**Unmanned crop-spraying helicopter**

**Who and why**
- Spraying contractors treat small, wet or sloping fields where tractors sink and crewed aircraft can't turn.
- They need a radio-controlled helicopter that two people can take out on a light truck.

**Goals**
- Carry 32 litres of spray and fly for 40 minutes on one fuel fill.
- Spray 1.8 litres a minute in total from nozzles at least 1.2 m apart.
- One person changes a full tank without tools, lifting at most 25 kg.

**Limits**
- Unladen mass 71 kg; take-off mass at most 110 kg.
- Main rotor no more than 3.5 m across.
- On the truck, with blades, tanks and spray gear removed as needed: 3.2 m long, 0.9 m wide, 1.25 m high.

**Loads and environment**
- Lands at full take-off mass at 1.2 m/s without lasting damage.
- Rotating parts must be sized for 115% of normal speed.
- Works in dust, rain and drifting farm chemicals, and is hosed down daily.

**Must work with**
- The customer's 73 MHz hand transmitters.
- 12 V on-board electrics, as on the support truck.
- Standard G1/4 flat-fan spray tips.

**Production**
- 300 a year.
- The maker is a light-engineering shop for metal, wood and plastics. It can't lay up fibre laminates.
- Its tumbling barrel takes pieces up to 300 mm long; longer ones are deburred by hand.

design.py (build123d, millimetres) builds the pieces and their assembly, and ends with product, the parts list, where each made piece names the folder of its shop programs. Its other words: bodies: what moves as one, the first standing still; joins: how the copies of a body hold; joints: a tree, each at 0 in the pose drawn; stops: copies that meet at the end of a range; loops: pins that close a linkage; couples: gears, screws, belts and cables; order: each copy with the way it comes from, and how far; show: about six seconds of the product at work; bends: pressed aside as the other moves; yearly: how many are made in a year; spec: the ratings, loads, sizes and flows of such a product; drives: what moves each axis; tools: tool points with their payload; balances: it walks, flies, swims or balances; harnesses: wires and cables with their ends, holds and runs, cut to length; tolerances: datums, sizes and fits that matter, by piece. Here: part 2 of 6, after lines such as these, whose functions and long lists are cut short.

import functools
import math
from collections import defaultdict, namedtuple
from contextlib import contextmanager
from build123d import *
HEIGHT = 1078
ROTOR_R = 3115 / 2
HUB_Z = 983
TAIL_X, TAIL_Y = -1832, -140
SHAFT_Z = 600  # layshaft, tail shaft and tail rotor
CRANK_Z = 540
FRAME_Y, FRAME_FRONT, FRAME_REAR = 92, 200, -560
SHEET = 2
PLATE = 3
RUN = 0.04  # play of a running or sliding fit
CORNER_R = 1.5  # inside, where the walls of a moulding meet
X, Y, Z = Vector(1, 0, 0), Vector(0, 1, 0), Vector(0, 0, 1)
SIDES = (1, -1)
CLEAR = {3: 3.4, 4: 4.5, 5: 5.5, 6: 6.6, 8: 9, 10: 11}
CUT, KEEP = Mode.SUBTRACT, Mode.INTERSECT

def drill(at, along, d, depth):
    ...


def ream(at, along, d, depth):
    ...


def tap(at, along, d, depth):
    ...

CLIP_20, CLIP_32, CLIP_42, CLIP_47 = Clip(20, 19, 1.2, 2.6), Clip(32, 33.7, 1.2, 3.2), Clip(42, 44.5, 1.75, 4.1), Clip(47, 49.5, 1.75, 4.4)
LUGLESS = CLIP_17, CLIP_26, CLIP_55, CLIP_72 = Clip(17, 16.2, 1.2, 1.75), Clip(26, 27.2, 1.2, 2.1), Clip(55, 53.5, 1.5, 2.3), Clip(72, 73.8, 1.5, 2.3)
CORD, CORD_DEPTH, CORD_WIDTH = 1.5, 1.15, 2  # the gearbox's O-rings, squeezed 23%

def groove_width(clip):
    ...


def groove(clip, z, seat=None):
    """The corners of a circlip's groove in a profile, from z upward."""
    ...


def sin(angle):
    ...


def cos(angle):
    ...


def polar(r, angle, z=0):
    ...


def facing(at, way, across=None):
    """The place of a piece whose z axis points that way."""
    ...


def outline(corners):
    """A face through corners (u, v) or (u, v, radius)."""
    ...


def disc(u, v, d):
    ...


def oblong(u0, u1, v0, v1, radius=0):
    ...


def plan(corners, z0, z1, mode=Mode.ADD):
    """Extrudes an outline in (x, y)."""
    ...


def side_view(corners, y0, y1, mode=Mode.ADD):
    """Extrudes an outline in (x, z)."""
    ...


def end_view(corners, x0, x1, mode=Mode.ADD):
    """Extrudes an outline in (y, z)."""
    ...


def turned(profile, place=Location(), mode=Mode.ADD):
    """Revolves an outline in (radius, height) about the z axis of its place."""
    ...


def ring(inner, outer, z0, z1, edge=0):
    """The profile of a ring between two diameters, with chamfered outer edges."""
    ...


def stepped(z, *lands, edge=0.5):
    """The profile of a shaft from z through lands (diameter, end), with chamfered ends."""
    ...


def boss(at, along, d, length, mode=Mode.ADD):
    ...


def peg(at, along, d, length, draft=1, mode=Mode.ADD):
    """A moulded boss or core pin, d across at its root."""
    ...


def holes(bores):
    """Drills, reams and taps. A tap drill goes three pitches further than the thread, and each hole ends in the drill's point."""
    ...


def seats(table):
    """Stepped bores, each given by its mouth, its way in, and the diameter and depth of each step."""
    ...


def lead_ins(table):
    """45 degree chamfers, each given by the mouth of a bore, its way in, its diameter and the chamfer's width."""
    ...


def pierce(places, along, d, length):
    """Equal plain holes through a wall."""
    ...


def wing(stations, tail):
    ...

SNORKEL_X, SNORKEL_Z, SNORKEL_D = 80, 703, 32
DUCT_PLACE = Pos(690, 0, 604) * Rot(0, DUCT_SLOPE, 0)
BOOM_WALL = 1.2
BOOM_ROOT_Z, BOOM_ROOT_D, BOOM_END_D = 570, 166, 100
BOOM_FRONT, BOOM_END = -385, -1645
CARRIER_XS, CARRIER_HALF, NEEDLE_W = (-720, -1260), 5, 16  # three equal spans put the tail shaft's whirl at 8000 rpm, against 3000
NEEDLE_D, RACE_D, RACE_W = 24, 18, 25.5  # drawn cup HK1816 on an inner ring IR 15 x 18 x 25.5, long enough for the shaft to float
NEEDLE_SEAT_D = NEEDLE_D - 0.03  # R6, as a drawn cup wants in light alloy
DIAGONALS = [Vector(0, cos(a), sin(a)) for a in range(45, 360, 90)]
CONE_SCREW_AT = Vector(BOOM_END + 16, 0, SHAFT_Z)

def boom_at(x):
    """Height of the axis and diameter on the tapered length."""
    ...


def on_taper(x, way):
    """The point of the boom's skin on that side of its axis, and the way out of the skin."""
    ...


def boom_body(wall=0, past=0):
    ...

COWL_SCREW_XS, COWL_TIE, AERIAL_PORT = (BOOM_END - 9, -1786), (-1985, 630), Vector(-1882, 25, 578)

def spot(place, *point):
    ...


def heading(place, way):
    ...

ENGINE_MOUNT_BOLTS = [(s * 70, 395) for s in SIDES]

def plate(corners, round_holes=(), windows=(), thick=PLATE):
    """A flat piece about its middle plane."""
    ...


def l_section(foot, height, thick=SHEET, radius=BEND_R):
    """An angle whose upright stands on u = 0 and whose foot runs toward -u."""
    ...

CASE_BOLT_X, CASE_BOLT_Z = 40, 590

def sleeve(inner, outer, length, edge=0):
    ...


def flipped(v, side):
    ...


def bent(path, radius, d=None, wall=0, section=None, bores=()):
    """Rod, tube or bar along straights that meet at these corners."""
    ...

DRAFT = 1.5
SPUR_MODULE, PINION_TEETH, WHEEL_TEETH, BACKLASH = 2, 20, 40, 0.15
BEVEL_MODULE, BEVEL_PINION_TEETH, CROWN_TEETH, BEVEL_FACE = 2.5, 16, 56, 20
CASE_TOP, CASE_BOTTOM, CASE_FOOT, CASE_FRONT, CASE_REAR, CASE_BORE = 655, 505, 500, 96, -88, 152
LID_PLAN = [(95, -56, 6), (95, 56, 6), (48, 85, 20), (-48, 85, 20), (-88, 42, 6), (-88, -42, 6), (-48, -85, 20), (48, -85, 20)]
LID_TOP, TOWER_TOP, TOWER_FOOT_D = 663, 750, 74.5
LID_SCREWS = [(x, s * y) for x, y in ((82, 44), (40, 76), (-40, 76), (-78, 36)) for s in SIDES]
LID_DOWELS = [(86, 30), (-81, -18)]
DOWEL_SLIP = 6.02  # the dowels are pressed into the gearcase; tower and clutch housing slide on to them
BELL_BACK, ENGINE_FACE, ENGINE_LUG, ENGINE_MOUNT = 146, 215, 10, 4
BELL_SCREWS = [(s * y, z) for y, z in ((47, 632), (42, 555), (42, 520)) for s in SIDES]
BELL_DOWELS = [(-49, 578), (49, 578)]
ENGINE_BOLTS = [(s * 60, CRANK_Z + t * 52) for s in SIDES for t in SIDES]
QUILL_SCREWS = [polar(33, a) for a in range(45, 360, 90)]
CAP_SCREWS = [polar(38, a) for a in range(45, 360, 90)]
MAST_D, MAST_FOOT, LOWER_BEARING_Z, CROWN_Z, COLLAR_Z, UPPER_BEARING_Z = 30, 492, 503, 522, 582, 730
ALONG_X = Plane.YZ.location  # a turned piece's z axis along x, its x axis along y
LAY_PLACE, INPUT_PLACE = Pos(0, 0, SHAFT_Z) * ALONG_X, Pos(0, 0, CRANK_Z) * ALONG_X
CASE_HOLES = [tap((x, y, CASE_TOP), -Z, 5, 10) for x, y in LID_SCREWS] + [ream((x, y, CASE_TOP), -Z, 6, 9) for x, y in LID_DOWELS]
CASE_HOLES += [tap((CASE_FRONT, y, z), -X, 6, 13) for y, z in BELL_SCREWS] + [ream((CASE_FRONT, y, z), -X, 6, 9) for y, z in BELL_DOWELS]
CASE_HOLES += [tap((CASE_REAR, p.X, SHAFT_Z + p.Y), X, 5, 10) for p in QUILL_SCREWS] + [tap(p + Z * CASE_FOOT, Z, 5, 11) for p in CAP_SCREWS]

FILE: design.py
CASE_HOLES += [tap((t * CASE_BOLT_X, s * FRAME_Y, CASE_BOLT_Z), -Y * s, 8, 16) for s in SIDES for t in SIDES]
CASE_HOLES += [drill((CASE_FRONT, 22, 567), -X, 6, 30)]  # the spur and the bevel chamber share their oil
CASE_CORE = [(0, CASE_FOOT - 18), (23, CASE_FOOT - 18), (25, 526), (36, 526, 4), (38, 551, 13), (CASE_BORE / 2 - 3, 551, 5), (CASE_BORE / 2, CASE_TOP + 3), (CASE_BORE / 2 - 2, CASE_TOP + 25), (0, CASE_TOP + 25)]
TOWER_CORE = [(0, CASE_TOP - 22), (30, CASE_TOP - 22), (31, CASE_TOP - 3), (27, 722), (22, 726), (21, TOWER_TOP + 20), (0, TOWER_TOP + 20)]


def gearcase_casting(stock=0):
    """Parted at its top face; stock is what the pattern adds there and under the foot."""
    with BuildPart() as casting:
        top = CASE_TOP + 3
        turned([(0, CASE_FOOT - 3), (45, CASE_FOOT - 3), (46.5, 544, 6), (80, 544, 10), (83, top), (0, top)])
        ribs = [(oblong(x - 11, x + 11, y - 18.5, y + 18.5, 5), 574) for x, y in ((t * CASE_BOLT_X, s * 78) for s in SIDES for t in SIDES)]
        for pad, bottom in [(oblong(70, 102, -58, 58, 6), CASE_BOTTOM), (oblong(-93, -60, -43, 43, 6), 558), *ribs]:
            extrude(Pos(0, 0, top) * outline(pad), top - bottom, dir=-Z, taper=DRAFT)
        turned(CASE_CORE, mode=CUT)
        plan(oblong(-120, 120, -120, 120), CASE_FOOT - stock, CASE_TOP + stock, KEEP)
    return casting.part


def make_gearcase():
    casting = gearcase_casting()
    with BuildPart() as case:
        add(casting)
        plan(oblong(CASE_REAR, CASE_FRONT, -FRAME_Y, FRAME_Y), CASE_FOOT, CASE_TOP, KEEP)
        seats(CASE_SEATS)
        lead_ins(CASE_LEAD_INS)
        holes(CASE_HOLES)
    return case.part


CASE_SEATS = [((0, 0, CASE_FOOT), Z, ((62, 19), (54, 28))), ((CASE_FRONT, 0, SHAFT_Z), -X, ((52, 15), (47, 28))), ((CASE_FRONT, 0, CRANK_Z), -X, ((47, 14), (36, 16))), ((CASE_REAR, 0, SHAFT_Z), X, ((50, 20),))]
BELL_SEATS = [((CASE_FRONT, 0, SHAFT_Z), X, ((47, 43), (36, 45))), ((CASE_FRONT, 0, CRANK_Z), X, ((47, 43), (35, 56)))]
CASE_LEAD_INS = [(at, along, steps[0][0], 0.4 if along == Z else 1) for at, along, steps in CASE_SEATS]
CHAMBER_FLOOR, BELL_FLOOR, REGISTER_D, REGISTER_DEPTH = 124, 150, 126, 5  # the engine's spigot centres it in the register
BELL_LEAD_INS = [*(((CHAMBER_FLOOR, 0, z), X, 47, 1) for z in (SHAFT_Z, CRANK_Z)), ((BELL_FLOOR, 0, CRANK_Z), -X, 35, 0.8), ((ENGINE_FACE, 0, CRANK_Z), -X, REGISTER_D, 0.8)]
BELL_HOLES = [drill((CASE_FRONT, y, z), X, CLEAR[6], 56) for y, z in BELL_SCREWS] + [ream((CASE_FRONT, y, z), X, DOWEL_SLIP, 21) for y, z in BELL_DOWELS] + [tap((ENGINE_FACE, y, z), -X, 8, 18) for y, z in ENGINE_BOLTS]


def bell_casting(stock=0):
    """Parted between the gear chamber and the bell."""
    parting = Plane.YZ.offset(BELL_BACK)
    with BuildPart() as casting:
        extrude(parting * outline(oblong(-59, 59, CASE_BOTTOM - 1, CASE_TOP, 16)), BELL_BACK - CASE_FRONT + 3, dir=-X, taper=DRAFT)
        turned([(0, BELL_BACK), (70, BELL_BACK), (68, ENGINE_FACE + 3), (0, ENGINE_FACE + 3)], INPUT_PLACE)
        for y, z in ENGINE_BOLTS:
            rib = Pos(y, z) * Rot(0, 0, math.degrees(math.atan2(z - CRANK_Z, y))) * outline(oblong(-22, 11, -11, 11, 10))
            extrude(parting * rib, ENGINE_FACE + 3 - BELL_BACK, dir=X, taper=DRAFT)
        turned([(0, BELL_FLOOR + stock), (60, BELL_FLOOR + stock), (62, ENGINE_FACE + 4), (0, ENGINE_FACE + 4)], INPUT_PLACE, CUT)
        for place, r in ((LAY_PLACE, 45), (INPUT_PLACE, 27)):
            turned([(0, CASE_FRONT - 4), (r + 1, CASE_FRONT - 4), (r, CHAMBER_FLOOR), (0, CHAMBER_FLOOR)], place, CUT)
        end_view(oblong(-100, 100, 440, 680), CASE_FRONT - stock, ENGINE_FACE + stock, KEEP)
    return casting.part


def make_clutch_housing():
    casting = bell_casting()
    with BuildPart() as housing:
        add(casting)
        seats(BELL_SEATS)
        boss((ENGINE_FACE, 0, CRANK_Z), -X, REGISTER_D, REGISTER_DEPTH, CUT)
        lead_ins(BELL_LEAD_INS)
        holes(BELL_HOLES)
    return housing.part


SERVO_R, SERVO_ANGLES, SERVO_FOOT = 58, (180, 60, -60), 29
GUIDE_X, GUIDE_SCREWS = 62, [(84, s * 12) for s in SIDES]
BREATHER_AT = (-28, -58)
TOWER_HOLES = [drill((x, y, CASE_TOP), Z, CLEAR[5], 11) for x, y in LID_SCREWS] + [ream((x, y, CASE_TOP), Z, DOWEL_SLIP, 11) for x, y in LID_DOWELS]
TOWER_HOLES += [tap(spot(Rot(0, 0, a), SERVO_R, s * SERVO_FOOT, CASE_TOP), Z, 5, 13) for a in SERVO_ANGLES for s in SIDES]
TOWER_HOLES += [tap((x, y, CASE_TOP), Z, 5, 13) for x, y in GUIDE_SCREWS] + [tap((*BREATHER_AT, CASE_TOP), Z, 10, 14)]
TOWER_SEATS = [((0, 0, TOWER_TOP), -Z, ((55, TOWER_TOP - UPPER_BEARING_Z), (49, 30)))]
TOWER_LEAD_INS = [(at, along, steps[0][0], 0.8) for at, along, steps in TOWER_SEATS]


def tower_casting(stock=0):
    """Parted at its underside."""
    with BuildPart() as casting:
        extrude(Pos(0, 0, CASE_TOP - 3) * outline(LID_PLAN), LID_TOP + stock - CASE_TOP + 3, taper=DRAFT)
        turned([(0, CASE_TOP), (38, CASE_TOP), (34, TOWER_TOP + 3), (0, TOWER_TOP + 3)])
        turned(TOWER_CORE, mode=CUT)
        plan(oblong(-120, 120, -120, 120), CASE_TOP - stock, TOWER_TOP + stock, KEEP)
    return casting.part


def make_mast_tower():
    casting = tower_casting()
    with BuildPart() as tower:
        add(casting)
        turned(ring(TOWER_FOOT_D, TOWER_FOOT_D + 10, LID_TOP, LID_TOP + 10), mode=CUT)
        seats(TOWER_SEATS)
        lead_ins(TOWER_LEAD_INS)
        holes(TOWER_HOLES)
    return tower.part


def lathed(profile, bores=()):
    with BuildPart() as piece:
        turned(profile)
        holes(bores)
    return piece.part


SUMP_SEAL_D, QUILL_SEAL_Z = 63, 85
SUMP_CAP = [(0, -20), (29, -20), (30, -19), (30, -7), (44, -7), (44, 0), (30.98, 0), (30.98, 2.5), (30.5, 3), (26, 3), (26, -12), (0, -12)]
SUMP_CAP_HOLES = [drill(p, -Z, CLEAR[5], 8) for p in CAP_SCREWS] + [tap((0, 0, -20), Z, 10, 11)]


def make_sump_cap():
    with BuildPart() as cap:
        turned(SUMP_CAP)
        turned(ring(SUMP_SEAL_D, SUMP_SEAL_D + 2 * CORD_WIDTH, -CORD_DEPTH, 0), mode=CUT)
        holes(SUMP_CAP_HOLES)
    return cap.part


TAIL_QUILL = [(21.5, 78.5), (24.5, 78.5), (24.98, 79), (24.98, QUILL_SEAL_Z - CORD_WIDTH / 2), *((25 - CORD_DEPTH, QUILL_SEAL_Z - s * CORD_WIDTH / 2) for s in SIDES), (24.98, QUILL_SEAL_Z + CORD_WIDTH / 2), (24.98, 88),
              (39, 88), (39, 96), (26, 96), (26, 123), (25, 124), (16, 124), (16, 115), (21, 115), *groove(CLIP_42, 83 - groove_width(CLIP_42))[::-1], (21, 79)]
TAIL_QUILL_HOLES = [drill(p + Z * 88, Z, CLEAR[5], 9) for p in QUILL_SCREWS]


def make_take_off_quill():
    return lathed(TAIL_QUILL, TAIL_QUILL_HOLES)


# DIN 6885 keys: shaft diameter, width, height, start along the shaft, length. Each stands on the shaft's +x side, 0.6 of its height sunk.
Key = namedtuple("Key", "d w h start length")
PINION_KEY, WHEEL_KEY, CROWN_KEY, FREEWHEEL_KEY, CRANK_KEY = Key(16, 5, 5, 54, 25), Key(25, 8, 7, 98, 22), Key(30, 8, 7, 524, 56), Key(20, 6, 4, 153, 25), Key(22, 6, 6, 189, 20)


def key_seat(key, mode=CUT, height=10):
    floor = Plane((key.d / 2 - 0.6 * key.h, 0, key.start + key.length / 2), x_dir=Z, z_dir=X)
    return extrude(floor * outline(oblong(-key.length / 2, key.length / 2, -key.w / 2, key.w / 2, key.w / 2 - 0.01)), height, mode=mode)


def keyway_top(key):
    return key.d / 2 + 0.4 * key.h + 0.2


def keyway(key, z0, z1):
    plan(oblong(0, keyway_top(key), -key.w / 2, key.w / 2), z0, z1, CUT)


def keyed_shaft(profile, keys, bores=()):
    with BuildPart() as shaft:
        turned(profile)
        for key in keys:
            key_seat(key)
        holes(bores)
    return shaft.part


PINION_TOE, PINION_BACK = 51, 81
# The driving pinion is cut on the layshaft itself; the tooth force bends the 25 journal with 53 MPa at peak torque.
LAY_JOURNALS, PINION_HEEL = (25.02, 20.008), 71.3
LAYSHAFT = [(0, PINION_TOE + 0.5), (16.6, PINION_TOE + 0.5), (22.2, 68.8), (22.2, 69.4), (15.5, PINION_HEEL), *stepped(PINION_HEEL, (31, PINION_BACK), (LAY_JOURNALS[0], 121.5), (LAY_JOURNALS[1], 139))[3:]]
TAKE_OFF_SHAFT = stepped(PINION_TOE + 0.5, (16, PINION_BACK), (20, 95), (25, 103), (20, 128), (15, 150))
PINION_SCREW_HOLE = [tap((0, 0, PINION_TOE + 0.5), Z, 6, 13)]
COUPLING_PIN = 139
TAKE_OFF_HOLES = [*PINION_SCREW_HOLE, ream((7.5, 0, COUPLING_PIN), -X, 4, 16)]


def pinion_gap(z):
    """One flank of a tooth gap that lies on +x, from the root to past the tip, in the section at z."""
    *side, tip = bevel_flank(BEVEL_MODULE, BEVEL_PINION_TEETH, CROWN_TEETH, 10)[1:]
    return [p.rotate(Axis.Z, -180 / BEVEL_PINION_TEETH) * (z / p.Z) for p in (*side, tip, tip * 2 - side[-1])]


def make_layshaft():
    sections = []
    for side in (pinion_gap(PINION_TOE), pinion_gap(PINION_HEEL + 1)):
        other = [flipped(p, -1) for p in side]
        sections.append(Wire([*Wire.make_polygon([*side[1::-1], *other[:2]], close=False).edges(), Edge.make_spline(other[1:]), Edge.make_line(other[-1], side[-1]), Edge.make_spline(side[1:])]))
    gap = Solid.make_loft(sections, ruled=True)
    with BuildPart() as shaft:
        turned(LAYSHAFT)
        add([gap.rotate(Axis.Z, 360 * (k + 0.5) / BEVEL_PINION_TEETH) for k in range(BEVEL_PINION_TEETH)], clean=False, mode=CUT)
        key_seat(WHEEL_KEY)
    return shaft.part


def make_take_off_shaft():
    return keyed_shaft(TAKE_OFF_SHAFT, (PINION_KEY,), TAKE_OFF_HOLES)


def flank(module, teeth, backlash, steps):
    """Radius and half angle (radians) along a 20 degree involute tooth, from root to tip."""
    pitch = module * teeth / 2
    base, root, tip = pitch * cos(20), pitch - 1.25 * module, pitch + module
    roll = lambda r: math.tan(math.acos(min(base / r, 1))) - math.acos(min(base / r, 1))
    start = max(base, root)
    radii = [root] * (root < base) + [start + (tip - start) * k / steps for k in range(steps + 1)]
    return [(r, (math.pi * module / 2 - backlash) / (2 * pitch) + roll(pitch) - roll(r)) for r in radii]


def on_back_cone(module, teeth, mate, rise, across=0):
    """A point at the heel of a bevel gear's tooth on +x, so far above the pitch cone; the apex is the origin."""
    angle, far = math.degrees(math.atan2(teeth, mate)), module * math.hypot(teeth, mate) / 2
    return Vector(far * sin(angle) + rise * cos(angle), across, far * cos(angle) - rise * sin(angle))


def bevel_flank(module, teeth, mate, steps):
    """That tooth's flank at the heel, from just under the root to the tip."""
    like = teeth * math.hypot(teeth, mate) / mate
    side = flank(module, like, 0.06 * module, steps)
    return [on_back_cone(module, teeth, mate, r * math.cos(a) - module * like / 2, r * math.sin(a)) for r, a in [(side[0][0] - 0.5, side[0][1]), *side]]


def spur_outline(teeth):
    side, edges = flank(SPUR_MODULE, teeth, BACKLASH, 4), []
    at = lambda k, s, i: polar(side[i][0], 360 * k / teeth + s * math.degrees(side[i][1]))
    for k in range(teeth):
        for s in SIDES:
            edges += [Edge.make_line(at(k, s, 0), at(k, s, 1)), Edge.make_spline([at(k, s, i) for i in range(1, len(side))])]
        edges += [Edge.make_three_point_arc(at(k, -1, -1), polar(side[-1][0], 360 * k / teeth), at(k, 1, -1)), Edge.make_line(at(k, 1, 0), at(k + 1, -1, 0))]
    return Face(Wire(edges))


PINION_FACE, WHEEL_FACE, INPUT_JOURNAL = (98, 122), (99, 121), 20.011  # the journals are ground to k5
FREEWHEEL_W, DRUM_CLIP_Z, INPUT_END = 14, 164.8, 183.6
FREEWHEEL_ZS = (DRUM_CLIP_Z - FREEWHEEL_W, DRUM_CLIP_Z + groove_width(CLIP_47))
FREEWHEEL_CLIPS = (FREEWHEEL_ZS[0] - groove_width(CLIP_20), FREEWHEEL_ZS[1] + FREEWHEEL_W)
INPUT_SHAFT = stepped(82, (INPUT_JOURNAL, 96), (26, PINION_FACE[0]), (SPUR_MODULE * (PINION_TEETH + 2), PINION_FACE[1]), (26, 125),
                      *(land for z in FREEWHEEL_CLIPS for land in ((INPUT_JOURNAL, z), (CLIP_20.groove, z + groove_width(CLIP_20)))), (INPUT_JOURNAL, INPUT_END))
INPUT_SHAFT_HOLES = [drill((0, 0, INPUT_END), -Z, 12, 1.5)]  # clears the crankshaft's screw
SPUR_WHEEL_HOLES = [drill(polar(25, a, WHEEL_FACE[1]), -Z, 13, 23) for a in range(30, 360, 60)]
SPUR_WHEEL = [(13, 96), (16.5, 96), (16.5, 99), (42, 99), (42, 121), (16.5, 121), (16.5, 122), (13, 122), (12.5, 121.5), (12.5, 96.5)]


def make_input_shaft():
    with BuildPart() as shaft:
        turned([(min(r, 13), z) for r, z in INPUT_SHAFT if r < 20])
        extrude(Pos(0, 0, PINION_FACE[0]) * spur_outline(PINION_TEETH), PINION_FACE[1] - PINION_FACE[0], dir=Z)
        key_seat(FREEWHEEL_KEY)
        holes(INPUT_SHAFT_HOLES)
    return shaft.part


def make_spur_wheel():
    with BuildPart() as wheel:
        extrude(Pos(0, 0, WHEEL_FACE[0]) * (spur_outline(WHEEL_TEETH) - disc(0, 0, 30)), WHEEL_FACE[1] - WHEEL_FACE[0], dir=Z)
        turned([p for p in SPUR_WHEEL if p[0] < 20])
        keyway(WHEEL_KEY, 96, 122)
        holes(SPUR_WHEEL_HOLES)
    return wheel.part


# ---------------------------------------------------------------- centrifugal clutch, drawn engaged
DRUM_BORE, SHOE_R, SHOE_ZS, SHOE_PIVOT, SHOE_ARC, GARTER_R = 104, 49, (189, 204.8), 36, (-16, 94), 43
GARTER_D = 7  # holds the shoes in to 2000 rpm; at 6000 they carry 96 N m
CLUTCH_DRUM = [(24, 151), (29, 151), (29, 178), (56, 178), (56, 206), (DRUM_BORE / 2 + 0.5, 206), (DRUM_BORE / 2, 205.5), (DRUM_BORE / 2, 182), (24, 182), (23.48, 181.5), *groove(CLIP_47, DRUM_CLIP_Z, 46.96)[::-1], (23.48, 151.5)]
CLUTCH_HUB = [(11.5, 187), (20, 187), (20, 205), (50, 205), (50, 213), (11.5, 213), (11, 212.5), (11, 187.5)]
CLUTCH_HUB_HOLES = [tap(polar(SHOE_PIVOT, a, 213), -Z, 6, 10) for a in (0, 120, 240)]


def make_clutch_drum():
    return lathed(CLUTCH_DRUM)


def make_clutch_hub():
    with BuildPart() as hub:
        turned(CLUTCH_HUB)
        keyway(CRANK_KEY, 187, 213)
        holes(CLUTCH_HUB_HOLES)
    return hub.part


def make_clutch_shoe():
    z0, z1 = SHOE_ZS
    with BuildPart() as shoe:
        revolve(Rot(0, 0, SHOE_ARC[0]) * (Plane.XZ * outline([(25, z0), (SHOE_R, z0), (SHOE_R, z1 - GARTER_D), (GARTER_R, z1 - GARTER_D), (GARTER_R, z1), (25, z1)])), Axis.Z, SHOE_ARC[1] - SHOE_ARC[0])
        boss((SHOE_PIVOT, 0, z0), Z, 8.05, z1 - z0, CUT)
    return shoe.part


def make_clutch_lining():
    with BuildPart() as pad:
        revolve(Rot(0, 0, 15) * (Plane.XZ * outline(oblong(SHOE_R, DRUM_BORE / 2, SHOE_ZS[0], SHOE_ZS[1] - GARTER_D))), Axis.Z, 75)
    return pad.part


# ---------------------------------------------------------------- intake, exhaust and cooling
CYLINDER_X, PORT_Y, HEAD_HALF = 292, 160, 50
PLENUM_Z, INTAKE_D, INTAKE_WALL, INTAKE_R = 715, 32, 2, 64
INTAKE_PATH = [(0, PORT_Y, CRANK_Z + HEAD_HALF - 10), (0, PORT_Y, PLENUM_Z), (0, 32, PLENUM_Z)]
SPIGOT_D, SPIGOT_Z, TEE_HALF, THROTTLE_D = 38, CRANK_Z + HEAD_HALF + 14, 42, 44
AIRBOX_X, AIRBOX_SPLIT, AIRBOX_NECK, AIRBOX_WALL = (100, 196), 122, 16, 2.5
GATE_ROOM = 1  # between the neck's end, which has the gate, and the step in its sleeve
ELBOW_Y, ELBOW_D = 48, 36
AIRBOX_SECTION = [(-88, 672, 14), (88, 672, 14), (76, 794, 22), (-76, 794, 22)]
AIRBOX_SCREWS = [(s * y, z) for y, z in ((92, 696), (40, 800)) for s in SIDES]
SILENCER_AT, SILENCER_D, SILENCER_HALF, EXHAUST_D, EXHAUST_WALL = Vector(280, 0, 292), 102, 143, 25, 1.2
HEADER_Y, HEADER_R = 100, 45
HEADER_PATH = [(0, PORT_Y, CRANK_Z - HEAD_HALF + 24), (0, PORT_Y, 455), (0, HEADER_Y, 395), (0, HEADER_Y, 332)]
OUTLET_WAY = Vector(-sin(35), 0, -cos(35))
SILENCER_HOLES = [drill((0, s * HEADER_Y, SILENCER_D / 2), -Z, EXHAUST_D, 8) for s in SIDES] + [drill(OUTLET_WAY * SILENCER_D / 2, -OUTLET_WAY, EXHAUST_D, 8)]
FLANGE_BOLT_X = 24
RADIATOR_Y, RADIATOR_BOLTS = 95, [spot(DUCT_PLACE, x, 0, -64) for x in (-260, -85)]
STAY_BOLTS = [(357, CRANK_Z + s * 14) for s in SIDES]


def make_engine_mount():
    """Ties the engine's lower lugs to the bulkhead, and holds the power unit sideways."""
    half = [(83, 383, 8), (74, 499, 6), (57, 497, 3), (34, 467, 20)]
    bolts = [*((y, z, CLEAR[8]) for y, z in ENGINE_BOLTS if z < CRANK_Z), *((y, z, CLEAR[6]) for y, z in ENGINE_MOUNT_BOLTS)]
    return plate(half + [(-y, z, r) for y, z, r in half[::-1]], bolts, [[(50, 400, 8), (36, 448, 8), (-36, 448, 8), (-50, 400, 8)]], ENGINE_MOUNT)


def make_mount_spacer():
    return sleeve(8, 18, ENGINE_FACE + ENGINE_LUG - FRAME_FRONT)


def make_intake_pipe():
    return bent(INTAKE_PATH, INTAKE_R, INTAKE_D, INTAKE_WALL)


def inset(corners, by):
    """A four-cornered outline, symmetric about u = 0, drawn in on every side."""
    middle = sum(c[1] for c in corners) / 4
    return [(u - math.copysign(by, u), v + math.copysign(by, middle - v), max(r - by, 3)) for u, v, r in corners]


EAR = 4  # thickness of a moulded bolting ear


def airbox_body(lid, wall=0):
    """The box or its lid, from the split between them; with a wall, the room inside it."""
    end, way = (AIRBOX_X[0], -1) if lid else (AIRBOX_X[1], 1)
    with BuildPart() as body:
        loft([Plane.YZ.offset(x) * outline(inset(AIRBOX_SECTION, wall + lean)) for x, lean in ((AIRBOX_SPLIT, 0), (end - way * wall, 8))])
        fillet(body.faces().sort_by(Axis.X)[0 if lid else -1].edges(), CORNER_R + AIRBOX_WALL - wall)
        if not lid:
            peg((end + AIRBOX_NECK, 0, PLENUM_Z), -X, THROTTLE_D + (0.3 if wall else 6), 20, -0.6)
            fillet(body.faces().filter_by(Axis.X).sort_by(Axis.X)[-2].inner_wires()[0].edges(), CORNER_R + wall)
        for y, z in AIRBOX_SCREWS * (not wall):
            peg((AIRBOX_SPLIT, y, z), X * way, 16, EAR, 3)
    return body.part


def airbox_half(lid):
    outside, room = airbox_body(lid), airbox_body(lid, AIRBOX_WALL)
    with BuildPart() as half:
        add(outside)
        add(room, mode=CUT)
        pierce([(AIRBOX_SPLIT - EAR, y, z) for y, z in AIRBOX_SCREWS], X, CLEAR[4], 2 * EAR)
        if lid:
            pierce([(AIRBOX_X[0], s * ELBOW_Y, SNORKEL_Z) for s in SIDES], X, ELBOW_D - 0.5, 3)
    return half.part


def make_airbox():
    return airbox_half(False)


def make_airbox_lid():
    return airbox_half(True)


def make_header():
    return bent(HEADER_PATH, HEADER_R, EXHAUST_D, EXHAUST_WALL)


def make_exhaust_flange():
    return plate([(-33, -8, 6), (0, -21, 18), (33, -8, 6), (33, 8, 6), (0, 21, 18), (-33, 8, 6)], [(0, 0, EXHAUST_D + 0.2), *((s * FLANGE_BOLT_X, 0, CLEAR[6]) for s in SIDES)])


def make_silencer_shell():
    with BuildPart() as shell:
        turned(ring(SILENCER_D - 2 * EXHAUST_WALL, SILENCER_D, -SILENCER_HALF, SILENCER_HALF), facing((0, 0, 0), Y, X))
        holes(SILENCER_HOLES)
    return shell.part


def make_silencer_end():
    return sleeve(0, SILENCER_D, 1.5)


def make_silencer_baffle():
    with BuildPart() as baffle:
        boss((0, 0, 0), Z, SILENCER_D - 2 * EXHAUST_WALL - 0.1, 1.5)
        pierce([polar(30, a) for a in range(0, 360, 45)], Z, 12, 2)
    return baffle.part


def make_tail_pipe():
    return sleeve(EXHAUST_D - 2 * EXHAUST_WALL, EXHAUST_D, 45)


def make_radiator_stay():
    high, low = RADIATOR_BOLTS
    edge = [(346, CRANK_Z - 26, 8), (374, CRANK_Z - 26, 8), (low.X + 22, low.Z - 14, 6), (low.X + 10, low.Z + 8, 6), (high.X - 8, high.Z + 16, 8), (346, CRANK_Z + 26, 8)]
    return plate(edge, [*((x, z, CLEAR[6]) for x, z in STAY_BOLTS), *((p.X, p.Z, CLEAR[6]) for p in RADIATOR_BOLTS)], [[(376, 540, 8), (low.X - 36, low.Z, 8), (high.X, high.Z - 24, 8)]])


# ---------------------------------------------------------------- mast and rotor head; one blade lies along +x with its leading edge toward -y
SWASH_Z, WASHOUT_Z, TEETER_Z, BAR_Z = 862, 912, 969, 1052
BLADE_PITCH, PRECONE, TEETER, SEESAW = 7, 2.5, 11, 15
COLLECTIVE, SERVO_STROKE = 15, (-15, 19)  # the lift gives 0 to 14 degrees of pitch; the servos add 8 degrees of tilt to a hover at full load
BALL_HALF = 6  # from a rod end's centre to the face it is screwed to
SWASH_BALL_R, LOWER_BALL_Z = 44, -21
CROWN_SEAT_D, SLIDE_D = MAST_D + 0.03, MAST_D - 0.05  # above the seal the mast is ground under size, for the swash ball and the washout to slide on
MAST_STEPS = (CROWN_Z - 1, TOWER_TOP + 4)
MAST = stepped(MAST_FOOT, (MAST_D, 504), (27.6, 507), (MAST_D, MAST_STEPS[0]), (CROWN_SEAT_D, COLLAR_Z), (36, 590), (MAST_D, MAST_STEPS[1]), (SLIDE_D, 1010), (16, HEIGHT), edge=1)
MAST_THREAD = (MAST_D, 1.5, MAST_FOOT, 504)
WASHOUT_SLOT = Key(MAST_D, 5.05, 5, WASHOUT_Z - 20, 40)
MAST_HOLES = [ream((0, MAST_D / 2, TEETER_Z), -Y, 10, MAST_D), ream((0, 8, BAR_Z), -Y, 6, 16), drill((0, 0, MAST_FOOT), Z, 18, 240)]


def make_mast():
    return keyed_shaft(MAST, (CROWN_KEY, WASHOUT_SLOT), MAST_HOLES)


SWASH_BEARING_ZS, SWASH_COLLAR_Z, BALL_SEAT_HALF = (-24, -15), -10, 9
UPPER_SWASH = [(22, -29), (27, -29), (27.5, -28.5), *groove(CLIP_55, SWASH_BEARING_ZS[0] - groove_width(CLIP_55)), (27.5, SWASH_BEARING_ZS[1]), (30, SWASH_BEARING_ZS[1]), (30, -6), (38, -6), (38, 6), (35, 9), (28, 9), (28, 13), (24, 13),
               (23.49, 12.5), *groove(CLIP_47, BALL_SEAT_HALF, 46.98)[::-1], (23.49, -BALL_SEAT_HALF), (22, -BALL_SEAT_HALF)]
UPPER_SWASH_HOLES = [tap(polar(SWASH_BALL_R - BALL_HALF, a), -polar(1, a), 4, 8) for a in range(0, 360, 90)]
LOWER_SWASH_SEATS, LOWER_SWASH_GROOVE = [((0, 0, SWASH_COLLAR_Z), -Z, ((72, SWASH_COLLAR_Z - SWASH_BEARING_ZS[0]), (67, 17.5)))], groove(CLIP_72, SWASH_BEARING_ZS[1])
LOWER_SWASH_HOLES = [tap(polar(SERVO_R - BALL_HALF, a, LOWER_BALL_Z), -polar(1, a), 4, 9) for a in (0, *SERVO_ANGLES)]


def make_upper_swash_ring():
    return lathed(UPPER_SWASH, UPPER_SWASH_HOLES)


def make_lower_swash_ring():
    with BuildPart() as swash:
        with BuildSketch(Plane.XY.offset(-27)) as star:
            Circle(41)
            for a in (0, *SERVO_ANGLES):
                Rectangle(SERVO_R - BALL_HALF, 11, rotation=a, align=(Align.MIN, Align.CENTER))
            fillet([v for v in star.vertices() if 40 < math.hypot(v.X, v.Y) < 42], 5)
        extrude(amount=12)
        boss((0, 0, SWASH_COLLAR_Z), -Z, 81, 6)
        seats(LOWER_SWASH_SEATS)
        turned(LOWER_SWASH_GROOVE, mode=CUT)
        holes(LOWER_SWASH_HOLES)
    return swash.part


GUIDE_TOP, GUIDE_FOOT, GUIDE_SLOT, GUIDE_BEND = 870 - LID_TOP, 28, 4.15, 4
GUIDE_FACE = [(-20, 0), (20, 0), (20, 60), (13, GUIDE_TOP, 4), (GUIDE_SLOT, GUIDE_TOP), (GUIDE_SLOT, GUIDE_TOP - 64, 3), (-GUIDE_SLOT, GUIDE_TOP - 64, 3), (-GUIDE_SLOT, GUIDE_TOP), (-13, GUIDE_TOP, 4), (-20, 60)]
GUIDE_SPOOL = [(2.55, -5), (5.5, -5), (5.5, -3.4), (4, -3.4), (4, 3.4), (5.5, 3.4), (5.5, 5), (2.55, 5)]


def make_guide_spool():
    return lathed(GUIDE_SPOOL)


def make_swash_guide():
    with BuildPart() as guide:
        side_view(l_section(GUIDE_FOOT, GUIDE_TOP, PLATE, GUIDE_BEND), -20, 20)
        end_view(GUIDE_FACE, -GUIDE_FOOT, PLATE, KEEP)
        pierce([(GUIDE_X + PLATE - x, y, 0) for x, y in GUIDE_SCREWS], Z, CLEAR[5], PLATE)
    return guide.part


WASHOUT_Y, HILLER_X = 23, -28
WASHOUT_BASE = [(15.5, -10), (24.5, -10), (25, -9.5), (25, 9.5), (24.5, 10), (15.5, 10), (MAST_D / 2, 9.5), (MAST_D / 2, -9.5)]
WASHOUT_BASE_HOLES = [tap((0, s * WASHOUT_Y, 0), -Y * s, 4, 10) for s in SIDES] + [ream((25, 0, 0), -X, 5, 11)]
ARM_IN, ARM_OUT = -WASHOUT_Y - 0.2, -WASHOUT_Y - 7.8
WASHOUT_ARM_HOLES = [ream((0, ARM_OUT, 0), Y, 7, 8), tap((HILLER_X, ARM_OUT, 0), Y, 4, 9), tap((SWASH_BALL_R, -4, 0), -Y, 4, 9)]


def make_washout_base():
    with BuildPart() as base:
        turned(WASHOUT_BASE)
        plan(oblong(-30, 30, -WASHOUT_Y, WASHOUT_Y), -10, 10, KEEP)
        holes(WASHOUT_BASE_HOLES)
    return base.part


def make_washout_arm():
    with BuildPart() as arm:
        plan([(HILLER_X - 6, ARM_IN, 1), (HILLER_X - 6, ARM_OUT, 1), (34, ARM_OUT, 10), (49, -18, 8), (49, -4), (39, -4), (39, -15, 5), (29, ARM_IN, 5)], -6, 6)
        holes(WASHOUT_ARM_HOLES)
    return arm.part


YOKE_END, YOKE_Y, YOKE_ARM, SPINDLE_D, SPINDLE_BOLT_X = 85, 27, 17, 17, 62
SPINDLE_ROOT_D, SPINDLE_PIN_D, SPINDLE_PIN_LENGTH = 24, 12, 35  # a fitted shoulder screw takes each blade's pull from the spindle's root into the yoke
BLADES = (("front", Rot(0, 0, 0)), ("rear", Rot(0, 0, 180)))
CONED = Pos(SPINDLE_BOLT_X, 0, 0) * Rot(0, -PRECONE, 0) * Pos(-SPINDLE_BOLT_X, 0, 0)  # the spindles point where lift and spin carry the blades
YOKE_PIN_HOLES = [ream(spot(turn, SPINDLE_BOLT_X, -YOKE_ARM, 0), heading(turn, Y), SPINDLE_PIN_D, 2 * YOKE_ARM) for _, turn in BLADES]
YOKE_LEAD_INS = [(b.at, b.along, b.d, 0.5) for b in YOKE_PIN_HOLES]
YOKE_HOLES = [ream((0, YOKE_Y, TEETER_Z - HUB_Z), -Y, 14, 2 * YOKE_Y), *YOKE_PIN_HOLES]
YOKE_HOLES += [ream(spot(turn * CONED, YOKE_END, 0, 0), heading(turn * CONED, -X), SPINDLE_ROOT_D, 44) for _, turn in BLADES]
DAMPER = oblong(-29, 29, -22, 22, 20)  # full teeter squeezes its 14 of rubber by 6


def make_rotor_yoke(drilled=True):
    with BuildPart() as yoke:
        half = [(YOKE_END + 1, -YOKE_ARM, 4), (YOKE_END + 1, YOKE_ARM, 4), (48, YOKE_ARM, 20), (18, YOKE_Y, 20), (-18, YOKE_Y, 20), (-48, YOKE_ARM, 20)]
        plan(half + [(-x, -y, r) for x, y, r in half], -YOKE_ARM, YOKE_ARM)
        plan(oblong(-34, 34, -YOKE_Y, YOKE_Y, 24), -25, 22)
        boss((0, 0, -25), Z, MAST_D + 2, 47, CUT)
        for s in SIDES:  # at each end of the teeter the mast lies flat in one of these, above and below the pin
            lean = Vector(s * sin(TEETER), 0, cos(TEETER))
            boss(Z * (TEETER_Z - HUB_Z) - lean * 20, lean, MAST_D, 60, CUT)
        plan(DAMPER, 12, 22, CUT)
        for hole in YOKE_HOLES[-2:]:
            boss(hole.at, -hole.along, 4 * YOKE_ARM, 3, CUT)
        holes(YOKE_HOLES * drilled)
        lead_ins(YOKE_LEAD_INS * drilled)
    return yoke.part


def make_teeter_damper():
    return plate(DAMPER, [(0, 0, MAST_D - 0.5)], thick=10)


SPINDLE_SHOULDER, SPINDLE_END, SPINDLE_FILLET, GRIP_WASHER = YOKE_END - 0.2, 146, 1.5, 3  # the shoulder leaves the bearings 0.2 of end float
SPINDLE = stepped(42, (SPINDLE_ROOT_D - 0.01, SPINDLE_SHOULDER), (SPINDLE_D - 0.01, SPINDLE_END))
SPINDLE_HOLES = [ream((SPINDLE_ROOT_D / 2, 0, SPINDLE_BOLT_X), -X, SPINDLE_PIN_D, SPINDLE_ROOT_D + 1), tap((0, 0, SPINDLE_END), -Z, 10, 20)]
GRIP_START, GRIP_FORK, GRIP_END, BLADE_BOLT_X, ROOT_THICK, HORN_Y, HORN_SCREWS = 86, 156, 222, 200, 22, -25, (114, 157)
HORN_HALF, HORN_PLAY = 7, 0.12  # the horn lies in a slot along the grip, whose walls take the link's moment
GRIP_FLOOR, GRIP_RECESS_D, GRIP_RECESS = 152, 18, 8  # room for the head of the spindle's end screw
GRIP = [(19, GRIP_START), (26, GRIP_START), (28, GRIP_START + 2), (28, GRIP_END - 14), (21, GRIP_END), (0, GRIP_END), (0, GRIP_FLOOR), (17.5, GRIP_FLOOR), (17.5, 128), (18, 128), (18, 122), (17.5, 122), (17.5, 97), (19.2, 97), (19.2, 94), (19, 94)]
GRIP_THREAD = (38, 1.5, GRIP_START, 94)
ROOT_HALF = ROOT_THICK / 2 + SHEET  # over the root plates
FORK_HALF = ROOT_HALF + 0.05
GRIP_SIDE = [(GRIP_START, -22), (GRIP_FORK, -22), (GRIP_FORK, -19), (GRIP_END, -19), (GRIP_END, -FORK_HALF), (162, -FORK_HALF, 7), (162, FORK_HALF, 7), (GRIP_END, FORK_HALF), (GRIP_END, 19), (GRIP_FORK, 19), (GRIP_FORK, 22), (GRIP_START, 22)]
GRIP_HOLES = [ream((BLADE_BOLT_X, 0, 19), -Z, 12.05, 38)] + [tap((x, HORN_Y, 0), Y, 5, 10) for x in HORN_SCREWS]
GRIP_NUT = ring(25, 38, GRIP_START, 94, 1)
GRIP_NUT_HOLES = [drill((s * 15.2, 0, GRIP_START), Z, 3, 4) for s in SIDES]


def make_spindle():
    with BuildPart() as spindle:
        turned(SPINDLE)
        fillet(spindle.edges().filter_by(GeomType.CIRCLE).filter_by_position(Axis.Z, SPINDLE_SHOULDER - 1, SPINDLE_SHOULDER + 1).sort_by(SortBy.RADIUS)[0], SPINDLE_FILLET)
        holes(SPINDLE_HOLES)
    return spindle.part

def make_blade_grip():
    with BuildPart() as grip:
        turned(GRIP, ALONG_X)
        boss((GRIP_FLOOR, 0, 0), X, GRIP_RECESS_D, GRIP_RECESS, CUT)
        side_view(GRIP_SIDE, HORN_Y - 4, -HORN_Y, KEEP)
        side_view(oblong(GRIP_START, GRIP_END, -HORN_HALF, HORN_HALF), HORN_Y - 4, HORN_Y, CUT)
        holes(GRIP_HOLES)
    return grip.part


def make_grip_nut():
    return lathed(GRIP_NUT, GRIP_NUT_HOLES)


THRUST_XS = (115.5, 127.5)
THRUST_COLLAR = [(8.55, THRUST_XS[1]), (16, THRUST_XS[1]), (16, 135), (11, 135), (11, 136), (8.55, 136)]  # backs the 51203's shaft washer beyond the 28 that it asks for, and bears on the 6003's inner ring only
GRIP_SLEEVE, CROWN_SPACER = ring(26, 34.9, 104, THRUST_XS[0], 0.3), ring(30.1, 38, LOWER_BEARING_Z + 16, CROWN_Z, 0.3)
SPINDLE_SPACER = [(8.55 + SPINDLE_FILLET, YOKE_END), (11, YOKE_END), (11, 94), (8.55 + SPINDLE_FILLET, 94), (8.55, 94 - SPINDLE_FILLET), (8.55, YOKE_END + SPINDLE_FILLET)]  # either way round it clears the spindle's fillet


def make_grip_sleeve():
    return lathed(GRIP_SLEEVE)


def make_thrust_collar():
    return lathed(THRUST_COLLAR)


def make_spindle_spacer():
    return lathed(SPINDLE_SPACER)


def make_crown_spacer():
    return lathed(CROWN_SPACER)


HORN_BALL, MIXER_Y, MIXER_LINK_X, MIXER_ROD_X = Vector(14, -68, 0), (-56, -48), 24, 44
MIXER_BOSS_D, MIXER_BOSS = 8, 3  # each ball stands off the lever, so that its rod end clears it with the seesaw on a stop
MIXER_SEATS = (Vector(MIXER_LINK_X, MIXER_Y[0] - MIXER_BOSS, 0), Vector(MIXER_ROD_X, MIXER_Y[1] + MIXER_BOSS, 0))
HORN_HOLES = [drill((x, HORN_Y - 7, 0), Y, CLEAR[5], 8) for x in HORN_SCREWS] + [tap(HORN_BALL + Y * BALL_HALF, Y, 4, 8)]


def make_pitch_horn():
    nose = HORN_BALL.Y + BALL_HALF
    with BuildPart() as horn:
        plan([(163, HORN_Y), (94, HORN_Y, 10), (38, nose + 6, 10), (8, nose + 6), (8, nose), (40, nose, 10), (98, HORN_Y - 7, 10), (163, HORN_Y - 7)], HORN_PLAY / 2 - HORN_HALF, HORN_HALF - HORN_PLAY / 2)
        holes(HORN_HOLES)
    return horn.part


# Stations: radius, leading edge ahead of the axis, chord, thickness.
BLADE_STATIONS = [(170, 36, 135, 29), (232, 36, 135, 29), (400, 36, 135, 19), (ROTOR_R - 90, 36, 135, 16), (ROTOR_R, 24, 110, 12)]
BLADE_TAIL = 1.6
BLADE_PLAN = [(174, -22, 14), (232, -22, 20), (330, -40), (ROTOR_R + 1, -40), (ROTOR_R + 1, 103), (420, 103), (232, 22, 20), (174, 22, 14)]
BLADE_HOLES = [drill((BLADE_BOLT_X, 0, ROOT_THICK / 2), -Z, 16, ROOT_THICK)]
NOSE_SLOT, NOSE_SLOT_W, NOSE_SLOT_TOP = [(340, -27), (1476, -27)], 10, 2  # routed from below for the balance weight
BLADE_BUSH = ring(12.05, 15.9, -ROOT_HALF, ROOT_HALF, 0.4)


def nose_slot(mode, by=0):
    (x0, y), (x1, _), r = *NOSE_SLOT, NOSE_SLOT_W / 2 - by
    plan(oblong(x0 - r, x1 + r, y - r, y + r, r - 0.01), -ROOT_THICK, NOSE_SLOT_TOP - by, mode)


def nose_weight_shape():
    """Brings the blade's centre of mass forward to a quarter of the chord, ahead of the pitch axis, against flutter."""
    with BuildPart() as weight:
        wing(BLADE_STATIONS, BLADE_TAIL)
        nose_slot(KEEP, 0.03)
    return weight.part


def make_main_blade():
    with BuildPart() as blade:
        wing(BLADE_STATIONS, BLADE_TAIL)
        plan(BLADE_PLAN, -ROOT_THICK / 2, ROOT_THICK / 2, KEEP)
        nose_slot(CUT)
        holes(BLADE_HOLES)
    return blade.part


def make_root_plate():
    """Bonded to each face of a blade, it leads the 14 kN pull from the wood into the bush."""
    return plate([(174, -22, 14), (236, -22, 40), (318, -11, 10), (318, 19, 10), (236, 22, 40), (174, 22, 14)], [(BLADE_BOLT_X, 0, 16.1)], thick=SHEET)


def make_blade_bush():
    return lathed(BLADE_BUSH)


CRADLE_X, CRADLE_BALL = 23, Vector(-25, -34, -26)
CRADLE_HOLES = [ream((0, 14, 0), -Y, 6 + RUN, 28)] + [tap((s * CRADLE_X, 0, 0), -X * s, 4, 9) for s in SIDES]
CRADLE_HOLES += [tap((s * CRADLE_BALL.X, s * (CRADLE_BALL.Y + BALL_HALF), CRADLE_BALL.Z), Y * s, 4, 8) for s in SIDES]
SEESAW_X, SEESAW_Y, BAR_D, BAR_START, PADDLE_SPAN = 30.8, 47.8, 8, 32, (390, 605)
SEESAW_HOLES = [ream((s * SEESAW_X, 0, 0), -X * s, 7, 8) for s in SIDES] + [tap((0, s * SEESAW_Y, 0), -Y * s, BAR_D, 18) for s in SIDES]
BAR_PINS = (37, 436)  # cross pins lock the bar in the seesaw and the paddle on the bar
SEESAW_HOLES += [ream((0, s * BAR_PINS[0], 7), -Z, 3, 15) for s in SIDES]
BAR_HOLES = [ream((BAR_D / 2, 0, r - BAR_START), -X, 3, BAR_D + 1) for r in BAR_PINS]
MIXER_HOLES = [ream((0, MIXER_Y[0], 0), Y, 10, 8.5)] + [tap(seat, Y * s, 4, MIXER_BOSS + 9.5) for seat, s in zip(MIXER_SEATS, SIDES)]
BAR_END, BAR_THREAD = 450, 16
BAR_SLEEVE = [(4.05, 56.2), (8, 56.2), (8, 72), (6.5, 76), (6.5, 128), (5.5, 130), (4.05, 130)]
BAR_SLEEVE_HOLES = [tap((8, 0, 64), -X, 4, 5.6)]


def make_stabilizer_cradle():
    with BuildPart() as cradle:
        plan(oblong(-CRADLE_X, CRADLE_X, -14, 14, 5), -32, 8)
        half = [(CRADLE_X, -14, 5), (CRADLE_X, 4, 6), (30, 12, 4), (30, 28, 1), (20, 28, 1), (14, 14, 6)]
        plan(half + [(-x, -y, r) for x, y, r in half], -32, -20)
        plan(oblong(-15.5, 15.5, -8.05, 8.05, 6), -32, 8, CUT)
        holes(CRADLE_HOLES)
    return cradle.part


def make_seesaw():
    with BuildPart() as seesaw:
        half = [(SEESAW_X, -21, 8), (SEESAW_X, 21, 8), (8, 28, 6), (8, SEESAW_Y, 1), (-8, SEESAW_Y, 1), (-8, 28, 6)]
        plan(half + [(-x, -y, r) for x, y, r in half], -7, 7)
        plan(oblong(-CRADLE_X - 0.2, CRADLE_X + 0.2, -16.4, 16.4, 4.5), -7, 7, CUT)  # its edge meets the cradle at the end of the swing
        holes(SEESAW_HOLES)
    return seesaw.part


def make_mixing_lever():
    with BuildPart() as lever:
        side_view([(-9, -9, 7), (MIXER_ROD_X + 5, -5, 4), (MIXER_ROD_X + 5, 5, 4), (-9, 9, 7)], *MIXER_Y)
        for seat, s in zip(MIXER_SEATS, SIDES):
            boss(seat, Y * s, MIXER_BOSS_D, MIXER_BOSS)
        holes(MIXER_HOLES)
    return lever.part


def make_stabilizer_bar():
    return lathed(ring(0, BAR_D, 0, BAR_END - BAR_START), BAR_HOLES)


def make_bar_sleeve():
    return lathed(BAR_SLEEVE, BAR_SLEEVE_HOLES)


PADDLE_HOLES = [drill((PADDLE_SPAN[0], 0, 0), X, BAR_D + 0.1, BAR_END - PADDLE_SPAN[0] + 1), *(drill((BAR_PINS[1], 0, 8 * s), -Z * s, 3, 9) for s in SIDES)]
PADDLE_STATIONS = [(PADDLE_SPAN[0], 18, 60, 15), (440, 26, 96, 15), (545, 26, 96, 12), (PADDLE_SPAN[1], 22, 82, 10)]


def make_paddle():
    with BuildPart() as paddle:
        wing(PADDLE_STATIONS, BLADE_TAIL)
        holes(PADDLE_HOLES)
    return paddle.part


# ---------------------------------------------------------------- tail drive
NECK_END = -TAIL_X - 29
NECK_BEARING_ZS, NECK_CLIP_Z = (NECK_END - 21, NECK_END - 12), NECK_END - 3
TAIL_SHAFT_D, TAIL_SHAFT_WALL, TAIL_SHAFT_ENDS = 15, 1, (190, NECK_END - 28)
TAIL_MODULE, TAIL_WHEEL_TEETH, TAIL_PINION_TEETH, TAIL_FACE = 1.5, 27, 16, 8
TAIL_WHEEL_PIN, TAIL_PINION_PIN = 22, 27  # from the crossing of the axes
PLUG_D, PLUG_LENGTH, PLUG_PINS = TAIL_SHAFT_D - 2 * TAIL_SHAFT_WALL - 0.1, 28, (TAIL_SHAFT_ENDS[0] + 14, TAIL_SHAFT_ENDS[1] - 14)  # each end piece is bonded and pinned in the tube
TAIL_SHAFT_HOLES = [ream((TAIL_SHAFT_D / 2, 0, z), -X, 4, 16) for z in PLUG_PINS]
SPLINE_FLATS, SPLINE_ZS = 12, (160, 187)  # a hexagon that slides 5 each way in the coupling, as the boom grows and bends
SLIDING_SPLINE = stepped(SPLINE_ZS[0], (TAIL_SHAFT_D - 0.1, TAIL_SHAFT_ENDS[0]), (PLUG_D, TAIL_SHAFT_ENDS[0] + PLUG_LENGTH), edge=2)
SLIDING_SPLINE_HOLES = [ream((PLUG_D / 2, 0, PLUG_PINS[0]), -X, 4, 14)]
TAIL_INPUT_SHAFT = stepped(TAIL_SHAFT_ENDS[1] - PLUG_LENGTH, (PLUG_D, TAIL_SHAFT_ENDS[1]), (19, NECK_BEARING_ZS[0]), (TAIL_SHAFT_D, -TAIL_X - 12))
TAIL_INPUT_HOLES = [ream((d / 2, 0, z), -X, 4, d + 1) for d, z in ((PLUG_D, PLUG_PINS[1]), (TAIL_SHAFT_D, -TAIL_X - TAIL_WHEEL_PIN))]
TAIL_CASE_X, TAIL_CASE_Y, TAIL_CASE_Z = (-32, 66), (-34, 28), (-36, 28)
NECK_SCREW_X, NECK_PAD_Z, TAIL_CASE_STEPS = 58, 26, (-21, -2, 30)
GUARD_X, GUARD_D, GUARD_WALL, GUARD_R, GUARD_SOCKET = TAIL_X - 22, 14, 2, 80, 18
GUARD_PORT_D = GUARD_D + 2
GUARD_SCREW = Vector(TAIL_CASE_X[0], 0, TAIL_CASE_Z[0] + 8)
GUARD_PATH = [(GUARD_X, 0, SHAFT_Z + TAIL_CASE_Z[0] + GUARD_SOCKET), (GUARD_X, 0, 486), (-1995, 0, 300)]
GUARD_HOLES = [drill((GUARD_X - GUARD_D / 2, 0, SHAFT_Z + GUARD_SCREW.Z), X, 4.1, GUARD_D + 1)]
TAIL_AT = Pos(TAIL_X, 0, SHAFT_Z)
OUTBOARD = facing((TAIL_X, 0, SHAFT_Z), -Y, X)  # z is the distance to the right of the centre line
TAIL_ROTOR_PLACE = OUTBOARD * Pos(0, 0, -TAIL_Y) * Rot(0, 0, 45)
OUTPUT_SCREWS = [polar(23, a) for a in range(45, 360, 90)]
SERVO_PLATE_SCREWS = [(-24, y) for y in (-24, 14)]
CONDUIT_D, CONDUIT_RISE, CONDUIT_X = 14, 31, (BOOM_END - 20, -410)  # keeps the tail loom off the shaft
CONDUIT_Z = SHAFT_Z + CONDUIT_RISE


def make_tail_shaft():
    with BuildPart() as shaft:
        turned(ring(TAIL_SHAFT_D - 2 * TAIL_SHAFT_WALL, TAIL_SHAFT_D - RUN, *TAIL_SHAFT_ENDS))  # the needle races slide on, and are bonded
        holes(TAIL_SHAFT_HOLES)
    return shaft.part


def make_sliding_spline():
    with BuildPart() as spline:
        turned(SLIDING_SPLINE)
        with BuildSketch(Plane.XY.offset(SPLINE_ZS[0])):
            Circle(TAIL_SHAFT_D)
            RegularPolygon(SPLINE_FLATS / 2, 6, major_radius=False, mode=CUT)
        extrude(amount=SPLINE_ZS[1] - SPLINE_ZS[0], mode=CUT)
        holes(SLIDING_SPLINE_HOLES)
    return spline.part


def make_tail_input_shaft():
    return lathed(TAIL_INPUT_SHAFT, TAIL_INPUT_HOLES)


def carrier_holes(x):
    """The press seat of the needle bearing, the conduit's way, and the four screws that locate and clock the carrier."""
    taps = [tap(at - out * BOOM_WALL, -out, 4, 9) for at, out in (on_taper(x, way) for way in DIAGONALS)]
    return [ream((x + CARRIER_HALF - NEEDLE_W, 0, SHAFT_Z), X, NEEDLE_SEAT_D, NEEDLE_W + 0.5), drill((x - CARRIER_HALF, 0, CONDUIT_Z), X, CONDUIT_D + 0.2, 2 * CARRIER_HALF), *taps]


def bearing_carrier(x):
    z, d = boom_at(x)
    arm = lambda angle: [tuple(polar(d / 2 + out, angle) + polar(across, angle + 90) + Y * z)[:2] for out, across in ((-16, 5), (2, 5), (2, -5), (-16, -5))]
    upper, lower = ([(*a, 6), b, c, (*e, 6)] for a, b, c, e in (arm(45), arm(-45)))
    half = [(11, CONDUIT_Z + 11, 10), (11, SHAFT_Z + 13, 5), *upper, (16, SHAFT_Z - 3, 5), *lower]
    with BuildPart() as carrier:
        end_view([*half, (0, SHAFT_Z - 16, 5), *((-c[0], *c[1:]) for c in half[::-1])], x - CARRIER_HALF, x + CARRIER_HALF)
        add(boom_body(BOOM_WALL + RUN), mode=KEEP)
        boss((x + CARRIER_HALF, 0, SHAFT_Z), -X, NEEDLE_D + 7, NEEDLE_W)
        holes(carrier_holes(x))
    return carrier.part


def make_front_bearing_carrier():
    return bearing_carrier(CARRIER_XS[0])


def make_rear_bearing_carrier():
    return bearing_carrier(CARRIER_XS[1])


def make_conduit():
    return sleeve(CONDUIT_D - 2, CONDUIT_D, CONDUIT_X[1] - CONDUIT_X[0])


CONE_R, NECK_SHOULDER = BOOM_END_D / 2 - BOOM_WALL - 0.05, -TAIL_X - TAIL_CASE_X[1]  # the shells are welded on a mandrel, which sizes the bore for it
TAIL_CONE = [(41, -BOOM_END - 24), (CONE_R - 1, -BOOM_END - 24), (CONE_R, -BOOM_END - 23), (CONE_R, -BOOM_END), (47.4, -BOOM_END), (47.4, -BOOM_END + 16), (15, -BOOM_END + 16), (15, NECK_SHOULDER - 4), (24, NECK_SHOULDER - 4), (24, NECK_SHOULDER),
             (21.98, NECK_SHOULDER), (21.98, NECK_END - 0.5), (21.5, NECK_END), (16.4, NECK_END), (16, NECK_END - 0.4), *groove(CLIP_32, NECK_CLIP_Z)[::-1], (16, NECK_BEARING_ZS[0]), (12, NECK_BEARING_ZS[0]), (12, -BOOM_END + 12), (41, -BOOM_END + 12)]
TAIL_CONE_HOLES = [tap(polar(CONE_R, a, -CONE_SCREW_AT.X), -polar(1, a), 5, 10) for a in range(45, 360, 90)] + [tap((s * 47.4, 0, -COWL_SCREW_XS[0]), -X * s, 4, 8) for s in SIDES]
TAIL_CONE_HOLES += [tap((0, s * 21.98, -TAIL_X - NECK_SCREW_X), -Y * s, 5, 12) for s in SIDES] + [drill((0, -CONDUIT_RISE, -BOOM_END + 12), Z, CONDUIT_D + 0.5, 7)]


def make_tail_cone():
    return lathed(TAIL_CONE, TAIL_CONE_HOLES)


TAIL_CASE_SEATS = [((TAIL_CASE_X[1], 0, 0), -X, ((44, 62), (32, 81))), ((0, TAIL_CASE_Y[0], 0), Y, ((34, 6), (29, 26)))]
TAIL_CASE_HOLES = [tap((p.X, TAIL_CASE_Y[0], p.Y), Y, 4, 8) for p in OUTPUT_SCREWS] + [tap((x, y, TAIL_CASE_Z[1]), -Z, 4, 10) for x, y in SERVO_PLATE_SCREWS]
TAIL_CASE_HOLES += [drill((NECK_SCREW_X, 0, s * NECK_PAD_Z), -Z * s, CLEAR[5], 6) for s in SIDES]
TAIL_CASE_HOLES += [drill((GUARD_X - TAIL_X, 0, TAIL_CASE_Z[0]), Z, GUARD_D + 0.1, GUARD_SOCKET), drill(GUARD_SCREW, X, CLEAR[4], 6), tap(GUARD_SCREW + X * 16, X, 4, 10)]
TAIL_CASE_HOLES += [tap((COWL_SCREW_XS[1] - TAIL_X, y, 0), Y * s, 4, abs(y) - 20) for y, s in zip(TAIL_CASE_Y, SIDES)]
